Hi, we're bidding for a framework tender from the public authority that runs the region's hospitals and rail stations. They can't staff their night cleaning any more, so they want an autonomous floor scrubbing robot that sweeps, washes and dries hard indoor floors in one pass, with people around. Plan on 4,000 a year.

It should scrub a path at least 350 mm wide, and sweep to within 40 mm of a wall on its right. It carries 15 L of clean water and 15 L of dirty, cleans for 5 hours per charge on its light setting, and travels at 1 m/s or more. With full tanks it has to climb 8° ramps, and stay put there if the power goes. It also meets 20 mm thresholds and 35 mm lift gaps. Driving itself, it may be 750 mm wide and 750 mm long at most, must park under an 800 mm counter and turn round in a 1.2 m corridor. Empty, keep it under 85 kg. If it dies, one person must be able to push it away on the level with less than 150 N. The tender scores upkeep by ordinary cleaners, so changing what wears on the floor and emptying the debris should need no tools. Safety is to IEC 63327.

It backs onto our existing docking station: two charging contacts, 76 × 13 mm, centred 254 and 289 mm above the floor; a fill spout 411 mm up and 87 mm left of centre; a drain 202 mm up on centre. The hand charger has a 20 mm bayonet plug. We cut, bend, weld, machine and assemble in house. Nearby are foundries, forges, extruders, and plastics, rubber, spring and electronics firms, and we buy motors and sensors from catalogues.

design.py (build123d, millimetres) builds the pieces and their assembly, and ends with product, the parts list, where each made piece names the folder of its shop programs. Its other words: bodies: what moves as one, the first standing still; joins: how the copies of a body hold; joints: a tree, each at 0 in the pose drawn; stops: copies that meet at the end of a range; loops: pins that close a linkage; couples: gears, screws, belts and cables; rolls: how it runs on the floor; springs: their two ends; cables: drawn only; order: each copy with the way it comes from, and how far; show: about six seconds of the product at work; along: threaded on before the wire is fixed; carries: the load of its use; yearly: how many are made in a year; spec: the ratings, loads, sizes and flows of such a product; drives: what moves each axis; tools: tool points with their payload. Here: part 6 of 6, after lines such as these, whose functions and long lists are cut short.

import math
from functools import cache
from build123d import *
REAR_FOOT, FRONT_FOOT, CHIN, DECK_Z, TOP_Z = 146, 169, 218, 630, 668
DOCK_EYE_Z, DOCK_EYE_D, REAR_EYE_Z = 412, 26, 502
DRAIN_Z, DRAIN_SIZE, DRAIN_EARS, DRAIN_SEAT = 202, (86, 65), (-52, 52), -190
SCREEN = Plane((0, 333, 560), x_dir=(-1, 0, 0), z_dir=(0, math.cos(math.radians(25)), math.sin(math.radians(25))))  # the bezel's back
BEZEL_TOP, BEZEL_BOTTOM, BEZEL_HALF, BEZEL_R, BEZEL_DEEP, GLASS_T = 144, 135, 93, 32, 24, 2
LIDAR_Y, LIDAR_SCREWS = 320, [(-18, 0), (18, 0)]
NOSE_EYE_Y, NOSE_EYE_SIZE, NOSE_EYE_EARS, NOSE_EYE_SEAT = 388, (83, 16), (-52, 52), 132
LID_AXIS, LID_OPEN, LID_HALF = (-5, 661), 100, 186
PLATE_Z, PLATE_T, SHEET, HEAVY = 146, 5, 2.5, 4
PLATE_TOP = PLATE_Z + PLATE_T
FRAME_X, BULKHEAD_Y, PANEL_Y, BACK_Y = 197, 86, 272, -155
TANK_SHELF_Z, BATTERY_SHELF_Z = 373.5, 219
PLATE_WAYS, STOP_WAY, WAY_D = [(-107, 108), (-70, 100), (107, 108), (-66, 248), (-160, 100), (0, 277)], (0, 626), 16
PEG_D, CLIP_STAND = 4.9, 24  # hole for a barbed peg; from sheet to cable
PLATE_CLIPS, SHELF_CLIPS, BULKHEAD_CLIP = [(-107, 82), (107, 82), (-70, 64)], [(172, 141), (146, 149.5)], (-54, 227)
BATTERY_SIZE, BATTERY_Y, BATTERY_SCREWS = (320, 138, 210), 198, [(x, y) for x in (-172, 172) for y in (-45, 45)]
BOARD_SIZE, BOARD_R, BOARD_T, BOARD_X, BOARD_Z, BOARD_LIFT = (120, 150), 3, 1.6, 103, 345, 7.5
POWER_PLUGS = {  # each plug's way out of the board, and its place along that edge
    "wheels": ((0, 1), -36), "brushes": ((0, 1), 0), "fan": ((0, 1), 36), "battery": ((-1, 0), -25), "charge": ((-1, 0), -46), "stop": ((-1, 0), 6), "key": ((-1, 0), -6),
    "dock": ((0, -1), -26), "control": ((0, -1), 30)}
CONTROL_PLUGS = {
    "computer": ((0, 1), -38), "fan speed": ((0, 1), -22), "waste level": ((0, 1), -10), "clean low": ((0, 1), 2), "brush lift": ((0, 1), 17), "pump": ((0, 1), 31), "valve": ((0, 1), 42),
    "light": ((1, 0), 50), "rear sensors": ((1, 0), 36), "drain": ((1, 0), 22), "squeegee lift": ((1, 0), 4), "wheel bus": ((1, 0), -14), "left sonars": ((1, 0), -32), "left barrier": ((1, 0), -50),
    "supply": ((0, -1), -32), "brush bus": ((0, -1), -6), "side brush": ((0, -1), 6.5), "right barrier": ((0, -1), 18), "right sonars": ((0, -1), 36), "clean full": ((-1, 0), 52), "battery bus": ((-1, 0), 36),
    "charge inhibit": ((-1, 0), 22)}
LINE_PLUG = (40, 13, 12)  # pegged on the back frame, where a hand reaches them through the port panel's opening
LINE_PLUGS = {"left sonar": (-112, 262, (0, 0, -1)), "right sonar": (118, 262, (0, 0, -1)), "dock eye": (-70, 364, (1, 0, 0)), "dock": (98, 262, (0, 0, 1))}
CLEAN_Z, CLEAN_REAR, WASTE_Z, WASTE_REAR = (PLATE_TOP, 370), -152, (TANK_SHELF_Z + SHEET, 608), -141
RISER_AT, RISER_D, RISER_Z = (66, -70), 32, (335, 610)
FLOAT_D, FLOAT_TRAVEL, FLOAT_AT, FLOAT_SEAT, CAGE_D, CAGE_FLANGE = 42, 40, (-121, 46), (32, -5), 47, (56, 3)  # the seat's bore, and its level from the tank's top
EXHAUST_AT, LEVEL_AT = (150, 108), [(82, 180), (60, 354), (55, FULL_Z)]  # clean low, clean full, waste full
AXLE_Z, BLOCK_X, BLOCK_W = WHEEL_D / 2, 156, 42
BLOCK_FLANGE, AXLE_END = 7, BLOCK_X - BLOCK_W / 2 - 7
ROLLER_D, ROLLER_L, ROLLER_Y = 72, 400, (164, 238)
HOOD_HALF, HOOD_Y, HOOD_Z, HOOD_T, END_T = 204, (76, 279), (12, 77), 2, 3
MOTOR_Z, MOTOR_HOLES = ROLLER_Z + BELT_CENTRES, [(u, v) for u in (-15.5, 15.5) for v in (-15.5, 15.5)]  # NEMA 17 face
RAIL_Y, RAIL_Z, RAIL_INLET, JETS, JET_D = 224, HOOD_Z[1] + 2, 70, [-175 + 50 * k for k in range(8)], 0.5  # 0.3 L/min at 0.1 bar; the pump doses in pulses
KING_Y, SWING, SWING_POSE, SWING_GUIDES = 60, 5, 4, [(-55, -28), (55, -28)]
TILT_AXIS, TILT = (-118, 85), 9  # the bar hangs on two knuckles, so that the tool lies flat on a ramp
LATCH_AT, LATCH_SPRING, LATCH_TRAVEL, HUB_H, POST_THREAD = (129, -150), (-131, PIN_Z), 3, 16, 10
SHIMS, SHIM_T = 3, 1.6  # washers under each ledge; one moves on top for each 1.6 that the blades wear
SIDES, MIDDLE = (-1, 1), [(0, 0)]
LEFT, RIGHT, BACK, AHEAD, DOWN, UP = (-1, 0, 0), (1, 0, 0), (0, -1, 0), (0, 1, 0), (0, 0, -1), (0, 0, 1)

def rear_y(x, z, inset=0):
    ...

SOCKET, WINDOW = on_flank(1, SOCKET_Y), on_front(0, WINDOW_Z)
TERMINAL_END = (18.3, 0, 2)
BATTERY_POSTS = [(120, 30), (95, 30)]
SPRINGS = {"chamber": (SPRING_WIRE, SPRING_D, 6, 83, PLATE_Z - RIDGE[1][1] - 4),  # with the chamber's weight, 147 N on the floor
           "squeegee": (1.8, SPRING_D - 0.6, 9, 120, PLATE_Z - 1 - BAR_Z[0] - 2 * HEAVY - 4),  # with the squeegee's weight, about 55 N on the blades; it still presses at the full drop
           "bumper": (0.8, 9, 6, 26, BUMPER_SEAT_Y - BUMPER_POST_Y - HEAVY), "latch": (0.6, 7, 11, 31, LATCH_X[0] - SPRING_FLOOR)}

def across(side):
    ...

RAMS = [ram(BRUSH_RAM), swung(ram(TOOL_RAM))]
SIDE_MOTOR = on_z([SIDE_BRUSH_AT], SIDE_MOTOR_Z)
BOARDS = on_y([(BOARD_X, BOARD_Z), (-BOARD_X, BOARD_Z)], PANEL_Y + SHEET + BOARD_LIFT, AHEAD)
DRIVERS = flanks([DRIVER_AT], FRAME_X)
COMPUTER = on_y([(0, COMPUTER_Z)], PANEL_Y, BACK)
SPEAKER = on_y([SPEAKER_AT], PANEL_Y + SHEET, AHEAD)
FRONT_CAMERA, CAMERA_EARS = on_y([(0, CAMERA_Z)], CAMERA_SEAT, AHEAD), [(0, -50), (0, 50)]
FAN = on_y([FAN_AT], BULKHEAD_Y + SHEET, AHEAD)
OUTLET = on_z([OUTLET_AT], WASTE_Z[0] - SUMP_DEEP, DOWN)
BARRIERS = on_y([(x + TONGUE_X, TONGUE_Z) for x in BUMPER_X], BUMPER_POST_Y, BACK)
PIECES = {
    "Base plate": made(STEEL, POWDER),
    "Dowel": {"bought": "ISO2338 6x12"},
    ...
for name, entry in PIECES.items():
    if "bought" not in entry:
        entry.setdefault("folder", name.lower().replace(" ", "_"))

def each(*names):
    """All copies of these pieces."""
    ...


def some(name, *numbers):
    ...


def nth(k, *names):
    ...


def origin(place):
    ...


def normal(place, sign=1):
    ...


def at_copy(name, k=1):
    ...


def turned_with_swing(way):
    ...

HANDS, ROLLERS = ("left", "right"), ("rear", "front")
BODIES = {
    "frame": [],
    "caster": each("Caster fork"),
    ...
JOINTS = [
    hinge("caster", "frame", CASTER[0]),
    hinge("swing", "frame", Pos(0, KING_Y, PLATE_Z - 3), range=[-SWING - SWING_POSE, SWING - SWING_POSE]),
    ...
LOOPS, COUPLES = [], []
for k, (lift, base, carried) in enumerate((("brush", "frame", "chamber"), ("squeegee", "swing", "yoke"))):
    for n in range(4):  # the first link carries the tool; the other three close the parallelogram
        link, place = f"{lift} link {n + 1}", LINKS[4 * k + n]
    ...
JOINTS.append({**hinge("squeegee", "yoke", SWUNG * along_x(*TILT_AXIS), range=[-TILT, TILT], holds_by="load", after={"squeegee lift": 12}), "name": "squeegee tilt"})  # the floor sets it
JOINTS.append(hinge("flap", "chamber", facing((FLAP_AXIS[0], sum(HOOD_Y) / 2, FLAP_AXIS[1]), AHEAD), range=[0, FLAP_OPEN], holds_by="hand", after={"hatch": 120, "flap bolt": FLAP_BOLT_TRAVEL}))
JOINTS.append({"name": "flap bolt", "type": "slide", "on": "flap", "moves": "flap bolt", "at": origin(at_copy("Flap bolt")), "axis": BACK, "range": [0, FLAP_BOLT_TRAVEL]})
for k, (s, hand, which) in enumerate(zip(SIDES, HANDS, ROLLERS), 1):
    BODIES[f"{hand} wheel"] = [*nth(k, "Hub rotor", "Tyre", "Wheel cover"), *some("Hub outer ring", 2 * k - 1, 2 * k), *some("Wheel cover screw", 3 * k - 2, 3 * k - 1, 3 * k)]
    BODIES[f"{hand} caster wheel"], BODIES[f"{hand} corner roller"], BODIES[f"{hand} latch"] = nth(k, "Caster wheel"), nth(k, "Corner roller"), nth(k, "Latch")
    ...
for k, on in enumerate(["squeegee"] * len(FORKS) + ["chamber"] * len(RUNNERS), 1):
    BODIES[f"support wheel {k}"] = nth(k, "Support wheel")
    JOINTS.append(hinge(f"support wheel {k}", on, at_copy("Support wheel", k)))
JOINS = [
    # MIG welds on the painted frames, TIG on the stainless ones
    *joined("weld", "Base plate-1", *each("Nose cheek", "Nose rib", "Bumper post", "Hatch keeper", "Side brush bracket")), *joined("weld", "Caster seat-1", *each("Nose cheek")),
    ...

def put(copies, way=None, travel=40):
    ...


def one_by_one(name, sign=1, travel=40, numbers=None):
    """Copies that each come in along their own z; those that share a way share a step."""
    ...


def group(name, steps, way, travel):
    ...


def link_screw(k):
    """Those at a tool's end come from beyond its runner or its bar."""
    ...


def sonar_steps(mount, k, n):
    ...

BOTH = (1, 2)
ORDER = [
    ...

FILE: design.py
    put(each("Fan case", "Impeller"), AHEAD, 200), put("Fan nut", AHEAD),
    *one_by_one("Motor driver"), *one_by_one("Driver screw"),
    *group("electronics", [put("Board panel"), put("Standoff", BACK, 15), *one_by_one("Unit nut", travel=10, numbers=range(1, 5)),
                           *group("camera bracket", [put("Camera bracket"), put(some("Unit nut", 5, 6), BACK, 10)], AHEAD, 40), put("Panel strip", AHEAD, 10),
                           put("Computer", BACK), put(each("Speaker", "Front camera"), AHEAD), *one_by_one("Unit screw"),
                           put(each("Power board", "Control board"), AHEAD), *one_by_one("Board screw")], AHEAD, 100), *one_by_one("Panel screw"),
    *group("deck", [put("Deck"), put("Deck seal", DOWN, 10), *group("light", [put("Light strip"), put("LED tape", DOWN)], DOWN, 30), *one_by_one("Strip screw"), put(each("Stop body", "Stop head"), UP), put("Key switch", UP), put(each("Panel nut", "Sky camera"), DOWN),
                    {**put("Lid", UP, 60), "turn": {"at": (0, *LID_AXIS), "axis": LEFT, "angle": 90}}, *one_by_one("Lid pin")], UP, 80), *one_by_one("Deck screw"),
    *group("handle", [put("Handle"), put(each("Left pivot foot", "Left pivot arm"), DOWN), put(each("Right pivot foot", "Right pivot arm"), DOWN), *one_by_one("Handle screw"), put("Handle cover", DOWN), *one_by_one("Handle cover screw")], UP, 100),
    *one_by_one("Pivot screw"),
    *group("front", [put("Front shell"), *(step for k in range(1, 5) for step in sonar_steps("Grey sonar mount", k, k + 2)),
                     *group("socket", [put("Socket cup"), *one_by_one("Socket magnet", numbers=(3, 4))], normal(SOCKET.location, -1), 40),
                     *group("screen", [put("Screen bezel"), *one_by_one("Display")], normal(SCREEN.location), 40), *one_by_one("Screen screw"), *one_by_one("Window rim"), *one_by_one("Front window")], AHEAD, 420),
    *one_by_one("Shell screw"), *one_by_one("Cup screw"), *one_by_one("Charge socket"), *one_by_one("Socket screw"),
    *group("socket cover", [put("Socket cover"), *one_by_one("Socket magnet", -1, numbers=BOTH)], normal(SOCKET.location), 30),
    *group("rear", [put("Rear shell"), *one_by_one("Shell clip", -1, 20), *(step for k in BOTH for step in sonar_steps("Green sonar mount", k, k))], BACK, 400),
    *group("ports", [put("Port panel"), put(each("Rear camera", "Dock sensor", "Filler gasket"), AHEAD),
                     *(step for k in BOTH for step in group(f"contact {k}", [put([f"Contact plate-{k}"]), put(some("Contact stud", 2 * k - 1, 2 * k), BACK)], BACK, 30)),
                     put("Contact nut", AHEAD), put("Ring terminal", AHEAD), put("Terminal nut", AHEAD)], BACK, 80),
    put(each("Upper port screw", "Lower port screw", "Pad screw"), BACK, 60), put("Drain cap", BACK), *one_by_one("Drain cap screw"),
    *group("squeegee", [
        put("Squeegee body"), *one_by_one("Blade insert", travel=8), put("Rear blade", turned_with_swing(BACK)), put("Rear strip", turned_with_swing(BACK)), *one_by_one("Rear stud", travel=15),
        put("Front blade", DOWN), put("Front strip", DOWN), *one_by_one("Front stud", travel=15),
        *(step for k in (1, 2, 3) for step in group(f"support {k}", [put(nth(k, "Support fork", "Support wheel")), *(put(nth(k + 3 * n, "Support shim"), UP, 20) for n in range(SHIMS))], DOWN, 40)),
        put(some("Support nut", 1, 2, 3), UP), put([*each("Corner roller"), "Cuff-1"], UP),
        *one_by_one("Latch spring"), *(put(nth(k, "Latch"), turned_with_swing(across(s)), 50) for k, s in zip(BOTH, SIDES)), *one_by_one("Post screw"),
        {"group": "bar", "steps": [put("Carrier bar"), *one_by_one("Tool pin"), put(each("Knuckle", "Knuckle eye"), UP), *one_by_one("Tilt pin"),
                                   *group("yoke", [put("Yoke"), put(each("Carrier hinge", "Spring pad") + ["Lift lug-2"], turned_with_swing(AHEAD))], turned_with_swing(AHEAD), 40), put(some("Spring seat", 5, 6), UP)]},
        {**put(["@bar"], turned_with_swing(AHEAD), 70), "aside": {f"Latch-{k}": turned_with_swing((-s * LATCH_TRAVEL, 0, 0)) for k, s in zip(BOTH, SIDES)}},  # the pins push the latches aside
        put("Squeegee spring", UP),
    ], DOWN, 150),
    *one_by_one("Ram pin", travel=20, numbers=[4]), *(link_screw(k) for k in range(9, 17, 2)),
    *group("hatch", [put("Hatch cover"), put("Hatch magnet", RIGHT)], LEFT, 40),
]

# Rails
#   25.6 V, 45 A peak: battery (with its 60 A fuse and protection board) to the power board; charged through a 20 A fuse from the side socket or, through an ideal diode, from the dock plates
#   wheels 30 A, brushes 25 A and fan 20 A, all 25.6 V: a fuse and a relay each. Key switch and the stop button's first contact feed the three coils, and the controller must pull them
#     too: it precharges the drivers first, and reads the wheels' rail to find a welded contact
#   logic 25.6 V 5 A: a fuse and a relay of its own, closed by the key switch; auxiliary 25.6 V 5 A from the brushes' rail (so the stop button cuts it); both to the control board
#   enable 25.6 V 1 A: from the logic rail through the stop button's second contact, to both drivers' enable inputs and the brakes' bridge. Stop, key, a fuse or a flat battery applies the brakes
#   5 V 1 A and 3.3 V 0.3 A: converters on the control board; the computer runs on the logic rail, sensors and light on 5 V; USB 5 V 2.5 A and the display's 12 V: the computer
# Loads and inputs, each on the cable of its name
#   hub motors (15 A peak, with their encoders): left driver; brush motors (12 A peak, with their Hall sensors): right driver; both drivers on CAN
#   wheel brakes (0.4 A each): a bridge on the control board, by way of the left driver's terminals and the hub motors' cables. Their hand levers free the wheels with no power at all;
#     the levers' switches lie in the left driver's enable, so that it can't drive while a brake is off
#   charge inhibit: the charger's plug joins the socket's third pin to minus. On the control board that pulls down the gate of the wheel and brush relays, whatever the program does, and tells the controller
#   fan (12 A, own electronics): fan rail, with speed and tacho on the control board
#   brush lift, squeegee lift (0.9 A, self-locking, with potentiometers), side brush (held to 1.9 A) and drain valve: a bridge each; pump, water valve and light: a low-side switch each
#   sonars (RS-485, with a TVS array at each plug), three level sensors, bumper barriers, dock eye, dock voltage, battery gauge (CAN): inputs of the control board
#   lidar, four cameras, display and speaker: the computer
# The looms are sleeved, and tied to the frame every 150 mm; only the clips at the free loops are drawn
# Motors, valves and sensors come with their own leads, which end in keyed plugs. Those on the front shell are plugged in while it stands 200 off, by their service loops;
# those on the rear shell and the port panel at the in-line plugs on the back frame
# Hoses stand among the cables and end at the tips of their tails; each is pushed on and held by an ear clip
BEND = 4  # radius, in diameters
RED_CORE, POWER_SHEATH, SIGNAL_SHEATH, HOSE, WATER_HOSE = "red PVC plastic", "black rubber", "grey plastic", "dark grey rubber", "white plastic"


def end_of(place, point, way):
    plane = Plane(place)
    return plane.from_local_coords(point), plane.from_local_coords(way) - plane.origin


def plug(name, aside=0):
    board, plugs = (BOARDS[0], POWER_PLUGS) if name in POWER_PLUGS else (BOARDS[1], CONTROL_PLUGS)
    (dx, dy), along = plugs[name]
    x, y = (way * (size / 2 - 4) if way else along + aside for way, size in zip((dx, dy), BOARD_SIZE))
    return end_of(board, (x, y, BOARD_T + 4), (dx, dy, 0))


def driver_port(k, u, v, out=8):
    """u forward and v upward from the middle of the driver, out from its foot."""
    return end_of(DRIVERS[k], (u, v * SIDES[k], out), LEFT if u == -50 else (0, math.copysign(1, v * SIDES[k]), 0))


def computer_port(u, v):
    return end_of(COMPUTER[0], (u, v, 17), (math.copysign(1, u), 0, 0) if abs(u) == 80 else (0, math.copysign(1, v), 0))


def line_plug(name, side, aside=0):
    """side: -1 toward the robot's loom, 1 toward the shell's lead."""
    return end_of(at_copy("Line plug", list(LINE_PLUGS).index(name) + 1), (side * LINE_PLUG[0] / 2, aside, LINE_PLUG[2] / 2), (side, 0, 0))


def sonar_port(k, side):
    return end_of(at_copy("Sonar", k), (side * 12, 13, -11), AHEAD)[0], Vector(UP)


def cable(d, finish, start, legs, end, *loop):
    """legs: straight runs such as "z444 y250 x", each to that coordinate or to the end's own. loop: a free length on to (body, point, way out)."""
    (at, first), (goal, last) = ((Vector(p), Vector(w)) for p, w in (start, end))
    corners = [at]
    for leg in legs.split():
        axis = "xyz".index(leg[0])
        corners.append(Vector([float(leg[1:] or tuple(goal)[axis]) if k == axis else v for k, v in enumerate(corners[-1])]))
    corners[-1:] = [goal] if legs else [at, goal]
    runs = [b - a for a, b in zip(corners, corners[1:])]
    room = [run.length / (1 if k in (0, len(runs) - 1) else 2) for k, run in enumerate(runs)]
    points = [(at, first)]
    for k in range(1, len(runs)):
        reach = min(BEND * d, room[k - 1], room[k])
        points += [(corners[k] + run.normalized() * s * reach, run.normalized()) for s, run in ((-1, runs[k - 1]), (1, runs[k]))]
    points = [p for k, p in enumerate(points) if not k or min((p[0] - points[k - 1][0]).length, (p[0] - goal).length) > d / 2] + [(goal, -last)]
    through = [("frame", *p) for p in points] + ([(loop[0], Vector(loop[1]), -Vector(loop[2]))] if loop else [])
    return {"d": d, "finish": finish, "through": [[body, [round(v, 2) for v in p], [round(v, 4) + 0 for v in w]] for body, p, w in through]}


def hose(d, finish, *points):
    """Through (body, point, heading)."""
    return {"d": d, "finish": finish, "through": [[body, list(Vector(p)), list(Vector(w))] for body, p, w in points]}


def dock_loop(finish, k, aside, top):
    lug = end_of(at_copy("Ring terminal", k), TERMINAL_END, LEFT)
    return hose(4, finish, ("frame", *line_plug("dock", 1, aside)), ("frame", (84, -170, top), LEFT), ("frame", (64 + 4 * k, -173, 314), DOWN), ("frame", *lug))


CABLES = [
    cable(7, RED_CORE, end_of(at_copy("Battery"), (*BATTERY_POSTS[0], BATTERY_SIZE[2] + 8), UP), "z470 y172 x202 y z x", plug("battery", 5.5)),  # battery plus, 10 mm2
    cable(7, POWER_SHEATH, end_of(at_copy("Battery"), (*BATTERY_POSTS[1], BATTERY_SIZE[2] + 8), UP), "z480 y172 x226 z y x", plug("battery", -5.5)),  # battery minus, 10 mm2
    cable(8, POWER_SHEATH, plug("wheels"), "z454 x y z", driver_port(0, 30, 35)),  # left driver, 2 x 4 mm2
    cable(7, POWER_SHEATH, plug("brushes"), "z450 y164 x y z", driver_port(1, 30, 35)),  # right driver, 2 x 2.5 mm2
    cable(6, POWER_SHEATH, plug("fan"), "z448 y x z", end_of(FAN[0], (-5, -42, 92), BACK)),  # fan, 2 x 1.5 mm2
    cable(7, POWER_SHEATH, plug("charge"), "x y200 z392 y z", (SOCKET.from_local_coords((0, 10, -30)), UP)),  # charge socket, 2 x 2.5 mm2, with a service loop
    cable(3, SIGNAL_SHEATH, plug("charge inhibit"), "x-35 y308 z446 x-54 y206 z490 x172 y178 x232 z392 y z", (SOCKET.from_local_coords((6, 8, -30)), UP)),  # charge socket's third pin and minus, with a service loop
    cable(6, POWER_SHEATH, plug("control"), "z244 x z", plug("supply")),  # control board supply, 9 cores
    cable(7, POWER_SHEATH, driver_port(0, -50, -25, 13), "y108 x-107 z122 y56 z y x", ((-AXLE_END, 0, AXLE_Z), RIGHT)),  # left hub motor, 3 x 1.5 mm2, encoder, brake and its lever's switch
    cable(7, POWER_SHEATH, driver_port(0, -50, 27, 13), "y108 x107 z122 y56 z y x", ((AXLE_END, 0, AXLE_Z), LEFT)),  # right hub motor, 3 x 1.5 mm2, encoder, brake and its lever's switch
    cable(6, POWER_SHEATH, driver_port(1, -49, -35, 12), "z195 x y", ((114, 165, BATTERY_SHELF_Z - CLIP_STAND), BACK), "chamber", (126, ROLLER_Y[1] - 21, MOTOR_Z), BACK),  # front brush motor, 3 x 1 mm2 and Hall sensors; 175 free from its clip
    cable(6, POWER_SHEATH, driver_port(1, -40.5, -35, 4), "z x", ((SHELF_CLIPS[1][0] - 4, SHELF_CLIPS[1][1], BATTERY_SHELF_Z - CLIP_STAND), RIGHT), "chamber", (142, ROLLER_Y[0] + 21, MOTOR_Z), AHEAD),  # rear brush motor, 3 x 1 mm2 and Hall sensors; 165 free from its clip
    cable(4, RED_CORE, plug("dock", -3.6), "z252 x217 y-163.5 x146 z212 x z", line_plug("dock", -1, 3)),  # dock plus, 2.5 mm2
    dock_loop(RED_CORE, 1, 3, 338),  # and its service loop
    cable(4, POWER_SHEATH, plug("dock", 3.6), "z246 x217 y-163.5 x140 z218 x z", line_plug("dock", -1, -3)),  # dock minus, 2.5 mm2
    dock_loop(POWER_SHEATH, 2, -3, 344),  # and its service loop
    cable(4, SIGNAL_SHEATH, plug("stop"), "x190 z576 y122 z626 x y z", end_of(at_copy("Stop body"), (0, 0, -30), DOWN)),  # stop button
    cable(3, SIGNAL_SHEATH, plug("key"), "x178 y312 x52 z447 y210 z x-159 y x", end_of(at_copy("Key switch"), (8, 0, -15), RIGHT)),  # key switch
    cable(5, SIGNAL_SHEATH, plug("computer"), "z450 y214 z516 x-104 y z x", computer_port(-80, -20)),  # computer, 24 V and CAN
    cable(5, SIGNAL_SHEATH, plug("brush lift"), "z446 y248 x-166 z328 y x-98 z x", ((BULKHEAD_CLIP[0] + 3, BULKHEAD_Y + SHEET + CLIP_STAND, BULKHEAD_CLIP[1]), LEFT), "brush ram", *end_of(RAMS[0][0], (-16, 0, 27), LEFT)),  # brush lift
    cable(5, SIGNAL_SHEATH, plug("squeegee lift"), "x-188 z258 y100 x z y", ((PLATE_CLIPS[2][0], PLATE_CLIPS[2][1] - 4, PLATE_Z - CLIP_STAND), AHEAD), "squeegee ram", *end_of(RAMS[1][0], (-16, 0, 27), LEFT)),  # squeegee lift
    cable(3, SIGNAL_SHEATH, plug("fan speed"), "z450 y x z", end_of(FAN[0], (5, -42, 92), BACK)),  # fan speed
    cable(3, SIGNAL_SHEATH, plug("waste level"), "z438 y204 z x y", end_of(at_copy("Level sensor", 3), (0, 0, 18), UP)),  # waste level
    cable(3, SIGNAL_SHEATH, plug("clean low"), "z438 y120 x z y", end_of(at_copy("Level sensor", 1), (0, 0, 18), UP)),  # clean low
    cable(3, SIGNAL_SHEATH, plug("clean full"), "x-32 z446 x-58 y x z", end_of(at_copy("Level sensor", 2), (0, 12, 12), AHEAD)),  # clean full
    cable(4, SIGNAL_SHEATH, plug("pump"), "z440 y118 z208 y x6 z x", end_of(at_copy("Pump"), (78, 0, 24), RIGHT)),  # pump
    cable(4, SIGNAL_SHEATH, plug("valve"), "z440 y118 z y184 x-72 y x", end_of(at_copy("Water valve"), (-11, 0, 40), LEFT)),  # water valve
    cable(4, SIGNAL_SHEATH, plug("wheel bus"), "x-180 z260 x y z", driver_port(0, 30, -35)),  # left driver's CAN and enable, and the brakes, which go on from its terminals
    cable(3, SIGNAL_SHEATH, plug("brush bus"), "z226 x y z", driver_port(1, 30, -35)),  # right driver's CAN and enable
    cable(3, SIGNAL_SHEATH, plug("battery bus"), "x-29 z450 x-72 y z", end_of(at_copy("Battery"), (-72, 30, BATTERY_SIZE[2]), UP)),  # battery's CAN: charge, temperature, alarms
    cable(4, SIGNAL_SHEATH, plug("side brush"), "z248 x-202 y148 z202 x98 z142 y300 x88 y z x", end_of(SIDE_MOTOR[0], (-16.5, 0, 60), LEFT)),  # side brush
    cable(4, SIGNAL_SHEATH, plug("drain"), "x-201 z305 y-163 x38 y z x", end_of(OUTLET[0], (22, 33, 34), RIGHT)),  # drain valve
    cable(3, SIGNAL_SHEATH, plug("rear sensors", 4), "x-201 z410 y12 z311 y x-135 z x", line_plug("dock eye", -1)),  # dock eye
    cable(3, SIGNAL_SHEATH, line_plug("dock eye", 1), "x-32 z328 x-8 z348 x22 z y-150 x y", end_of(at_copy("Dock sensor"), (0, 0, 12), UP)),  # and its service loop
    cable(3, SIGNAL_SHEATH, plug("light"), "x-200 y264 x-224 z468 x-200 y x z", ((-100, -144.5, DECK_Z - 4.5), DOWN)),  # light
    cable(3, SIGNAL_SHEATH, plug("left barrier"), "x-180 y312 z254 x-204 y142 z214 x-66 y248 z112 x y z", end_of(BARRIERS[0], (0, 7.5, 10), AHEAD)),  # left barrier
    cable(3, SIGNAL_SHEATH, plug("right barrier"), "z254 x-184 y124 x92 z154 y246 z112 y x z", end_of(BARRIERS[1], (0, 7.5, 10), AHEAD)),  # right barrier
    cable(3, SIGNAL_SHEATH, plug("left sonars"), "x-186 y303 z410 x z288 y z", sonar_port(5, -1)),  # left sonars, front, with a service loop
    cable(3, SIGNAL_SHEATH, sonar_port(5, 1), "z276 y296 x-218 y x z", sonar_port(3, -1)),  # left sonars, side
    cable(3, SIGNAL_SHEATH, plug("rear sensors"), "x-201 z406 y16 z315 y x z", line_plug("left sonar", -1)),  # left rear sonar
    cable(3, SIGNAL_SHEATH, line_plug("left sonar", 1), "z226 x-208 y-112 z282 y x z", sonar_port(1, 1)),  # and its lead in the rear shell
    cable(3, SIGNAL_SHEATH, plug("right sonars"), "z254 y312 x40 y300 x188 z410 x z288 y z", sonar_port(6, 1)),  # right sonars, front, with a service loop
    cable(3, SIGNAL_SHEATH, sonar_port(6, -1), "z276 y294 x218 y x z", sonar_port(4, 1)),  # right sonars, side
    cable(3, SIGNAL_SHEATH, plug("rear sensors", -4), "x-201 z402 y20 z319 y x z", line_plug("right sonar", -1)),  # right rear sonar
    cable(3, SIGNAL_SHEATH, line_plug("right sonar", 1), "z228 x208 y-112 z282 y x z", sonar_port(2, -1)),  # and its lead in the rear shell
    cable(5, SIGNAL_SHEATH, computer_port(0, 38), "z596 y214 x84 z562 y284 z472 x44 z x y", ((0, 304, 548), BACK), "frame", *end_of(SCREEN.location, (0, -4, BEZEL_DEEP - 10), DOWN)),  # display, with a service loop
    cable(4, SIGNAL_SHEATH, computer_port(-60, 38), "z552 x y z", end_of(SPEAKER[0], (0, 19, 8), AHEAD)),  # speaker
    cable(4, SIGNAL_SHEATH, computer_port(30, 38), "z594 x-32 y x z", end_of(at_copy("Sky camera"), (0, 0, 16), UP)),  # sky camera
    cable(4, SIGNAL_SHEATH, computer_port(80, 18), "x170 y200 x204 y-145 x90 z440 y-164 z326 x56 z430 y-146 z x y", ((0, rear_y(0, REAR_EYE_Z) + 16, REAR_EYE_Z), AHEAD)),  # rear camera, with a service loop
    cable(4, SIGNAL_SHEATH, computer_port(80, -24), "x120 z440 y290 x y z", end_of(FRONT_CAMERA[0], (0, 44, 11), AHEAD)),  # front camera
    cable(4, SIGNAL_SHEATH, computer_port(80, -12), "x136 z448 y304 z248 x z", ((0, LIDAR_Y - 8, BATTERY_SHELF_Z), UP)),  # lidar
    cable(4, SIGNAL_SHEATH, computer_port(80, 6), "x156 z448 y304 z232 y277 x z y", ((0, NOSE_EYE_Y - 18, NOSE_EYE_SEAT - 12), BACK)),  # nose camera
    hose(RISER_D, HOSE, ("squeegee", end_of(at_copy("Cuff"), (0, 0, 46), UP)[0], UP), ("frame", end_of(at_copy("Cuff", 2), (0, 0, 46), UP)[0], UP)),  # suction
    hose(32, HOSE, ("frame", *end_of(FAN[0], (-90, -38, 30), LEFT)), ("frame", (*EXHAUST_AT, 390), DOWN), ("frame", (*EXHAUST_AT, PLATE_Z), DOWN)),  # exhaust
    hose(22, HOSE, ("frame", *end_of(OUTLET[0], (0, 0, 78), UP)), ("frame", (0, DRAIN_SEAT + 24, DRAIN_Z), BACK)),  # drain
    hose(8, WATER_HOSE, ("frame", *end_of(at_copy("Strainer"), (26, 0, 15), RIGHT)), ("frame", (-128, -42, 124), AHEAD), ("frame", (-128, 40, 118), AHEAD), ("frame", (-140, 74, 118), (-0.61, 0.79, 0)), ("frame", (*PLATE_WAYS[4], PLATE_Z - 1), UP), ("frame", (*PLATE_WAYS[4], PLATE_TOP + 1), UP), ("frame", (PLATE_WAYS[4][0], 128, 178), AHEAD), ("frame", *end_of(at_copy("Pump"), (-36, 0, 27), RIGHT))),  # tank to pump
    hose(8, WATER_HOSE, ("frame", *end_of(at_copy("Pump"), (0, 36, 27), AHEAD)), ("frame", *end_of(at_copy("Water valve"), (-28, 0, 12), RIGHT))),  # pump to valve
    hose(8, WATER_HOSE, ("frame", *end_of(at_copy("Water valve"), (28, 0, 12), RIGHT)), ("chamber", (RAIL_INLET, RAIL_Y, RAIL_Z + 24), DOWN)),  # valve to rail, 128 long between the tails, which is the slack for the lift
]


def spring(name, k, kind, one, other):
    place = at_copy(name, k)
    return {"copy": f"{name}-{k}", "from": [one, origin(place)], "to": [other, origin(place * Pos(0, 0, SPRINGS[kind][4]))]}


def drive(joint, by, rated, peak, speed, **more):
    return {"joint": joint, "by": by, "rated": rated, "peak": peak, "speed": speed, **more}


product = {
    "name": "Autonomous floor scrubber",
    "yearly": 4000,
    "pieces": PIECES,
    "bodies": BODIES,
    "joins": JOINS,
    "joints": JOINTS,
    "loops": LOOPS,
    "couples": COUPLES,
    "stops": [{"joint": "lid", "at": LID_OPEN, "between": ["Lid-1", "Deck-1"]}, *({"joint": "squeegee tilt", "at": s * TILT, "between": ["Tilt pin-1", "Yoke-1"]} for s in SIDES)],
    "springs": [s for k, hand in zip(BOTH, HANDS) for s in (spring("Chamber spring", k, "chamber", "chamber", "frame"), spring("Squeegee spring", k, "squeegee", "yoke", "swing"),
                                                                spring("Bumper spring", k, "bumper", "frame", "bumper"), spring("Latch spring", k, "latch", "squeegee", f"{hand} latch"))],
    "rolls": {"along": AHEAD, "wheels": [["left wheel", "Tyre-1"], ["right wheel", "Tyre-2"], ["left caster wheel", "Caster wheel-1"], ["right caster wheel", "Caster wheel-2"]]},
    "drives": [
        *(drive(f"{hand} wheel", nth(k, "Hub stator", "Hub rotor"), 7, 8, 985, brake=True) for k, hand in zip(BOTH, HANDS)),  # the drivers hold the motors' peak of 15 N m to 8, so that the robot doesn't rear on a ramp
        *(drive(f"{which} roller", nth(k, "Brush motor", "Brush motor shaft"), 0.95, 2.5, 5400) for k, which in zip(BOTH, ROLLERS)),  # 4:1, 900 rpm
        *(drive(f"{lift} lift", nth(k, "Ram case", "Ram rod"), 500, 750, 10) for k, lift in zip(BOTH, ("brush", "squeegee"))),  # their screws lock themselves
        drive("side brush", each("Side motor", "Side motor shaft"), 0.5, 1.5, 900),
        drive("fan", each("Fan case", "Impeller"), 0.12, 0.2, 120000),
    ],
    "tools": [{"on": tank, "at": (0, -25, sum(z) / 2), "payload_kg": 15} for tank, z in (("Clean tank-1", CLEAN_Z), ("Waste tank-1", WASTE_Z))],
    "cables": CABLES,
    "order": ORDER,
    "show": [
        {"light": True, "seconds": 0.3},
        {"move": {"brush lift": 30, "squeegee lift": 12}, "seconds": 0.8},
        {"move": {"brush lift": 0, "squeegee lift": 0, "swing": -SWING_POSE}, "seconds": 0.8},
        {"move": {"roll": 500, "front roller": -1440, "rear roller": 1440, "side brush": 1080, "fan": 3600}, "seconds": 3, "steady": True},
        {"move": {"brush lift": 30, "squeegee lift": 12, "lid": 70}, "seconds": 0.8},
        {"move": {"lid": 0}, "seconds": 0.5},
        {"move": {"handle": 100}, "seconds": 0.8},
    ],
    "carries": [{"on": ["Clean tank-1"], "newtons": 150}, {"on": ["Waste tank-1"], "newtons": 150}],
    # 5 h is at the low setting: fan 90 W, rollers 85 (400 rpm), traction 35, electronics 35, pump and side brush 10. With all at full, 600 W, the 1280 Wh last 2 h
    "spec": {"size": [None, None, 695], "grams": 75000, "volts": 25.6, "watts": 255, "run_hours": 5, "flows": [
        {"of": "air", "bar": 0.17, "in": (*RISER_AT, RISER_Z[0] + 4), "out": origin(FAN[0] * Pos(-86, -38, 30)), "open": {"float": 0}, "shut": {"float": FLOAT_TRAVEL}, "bore": 20},
        {"of": "water", "bar": 0.1, "in": (RAIL_INLET, RAIL_Y, RAIL_Z + 22), "out": (JETS[4], RAIL_Y, HOOD_Z[1] - 1), "bore": JET_D}]},
}
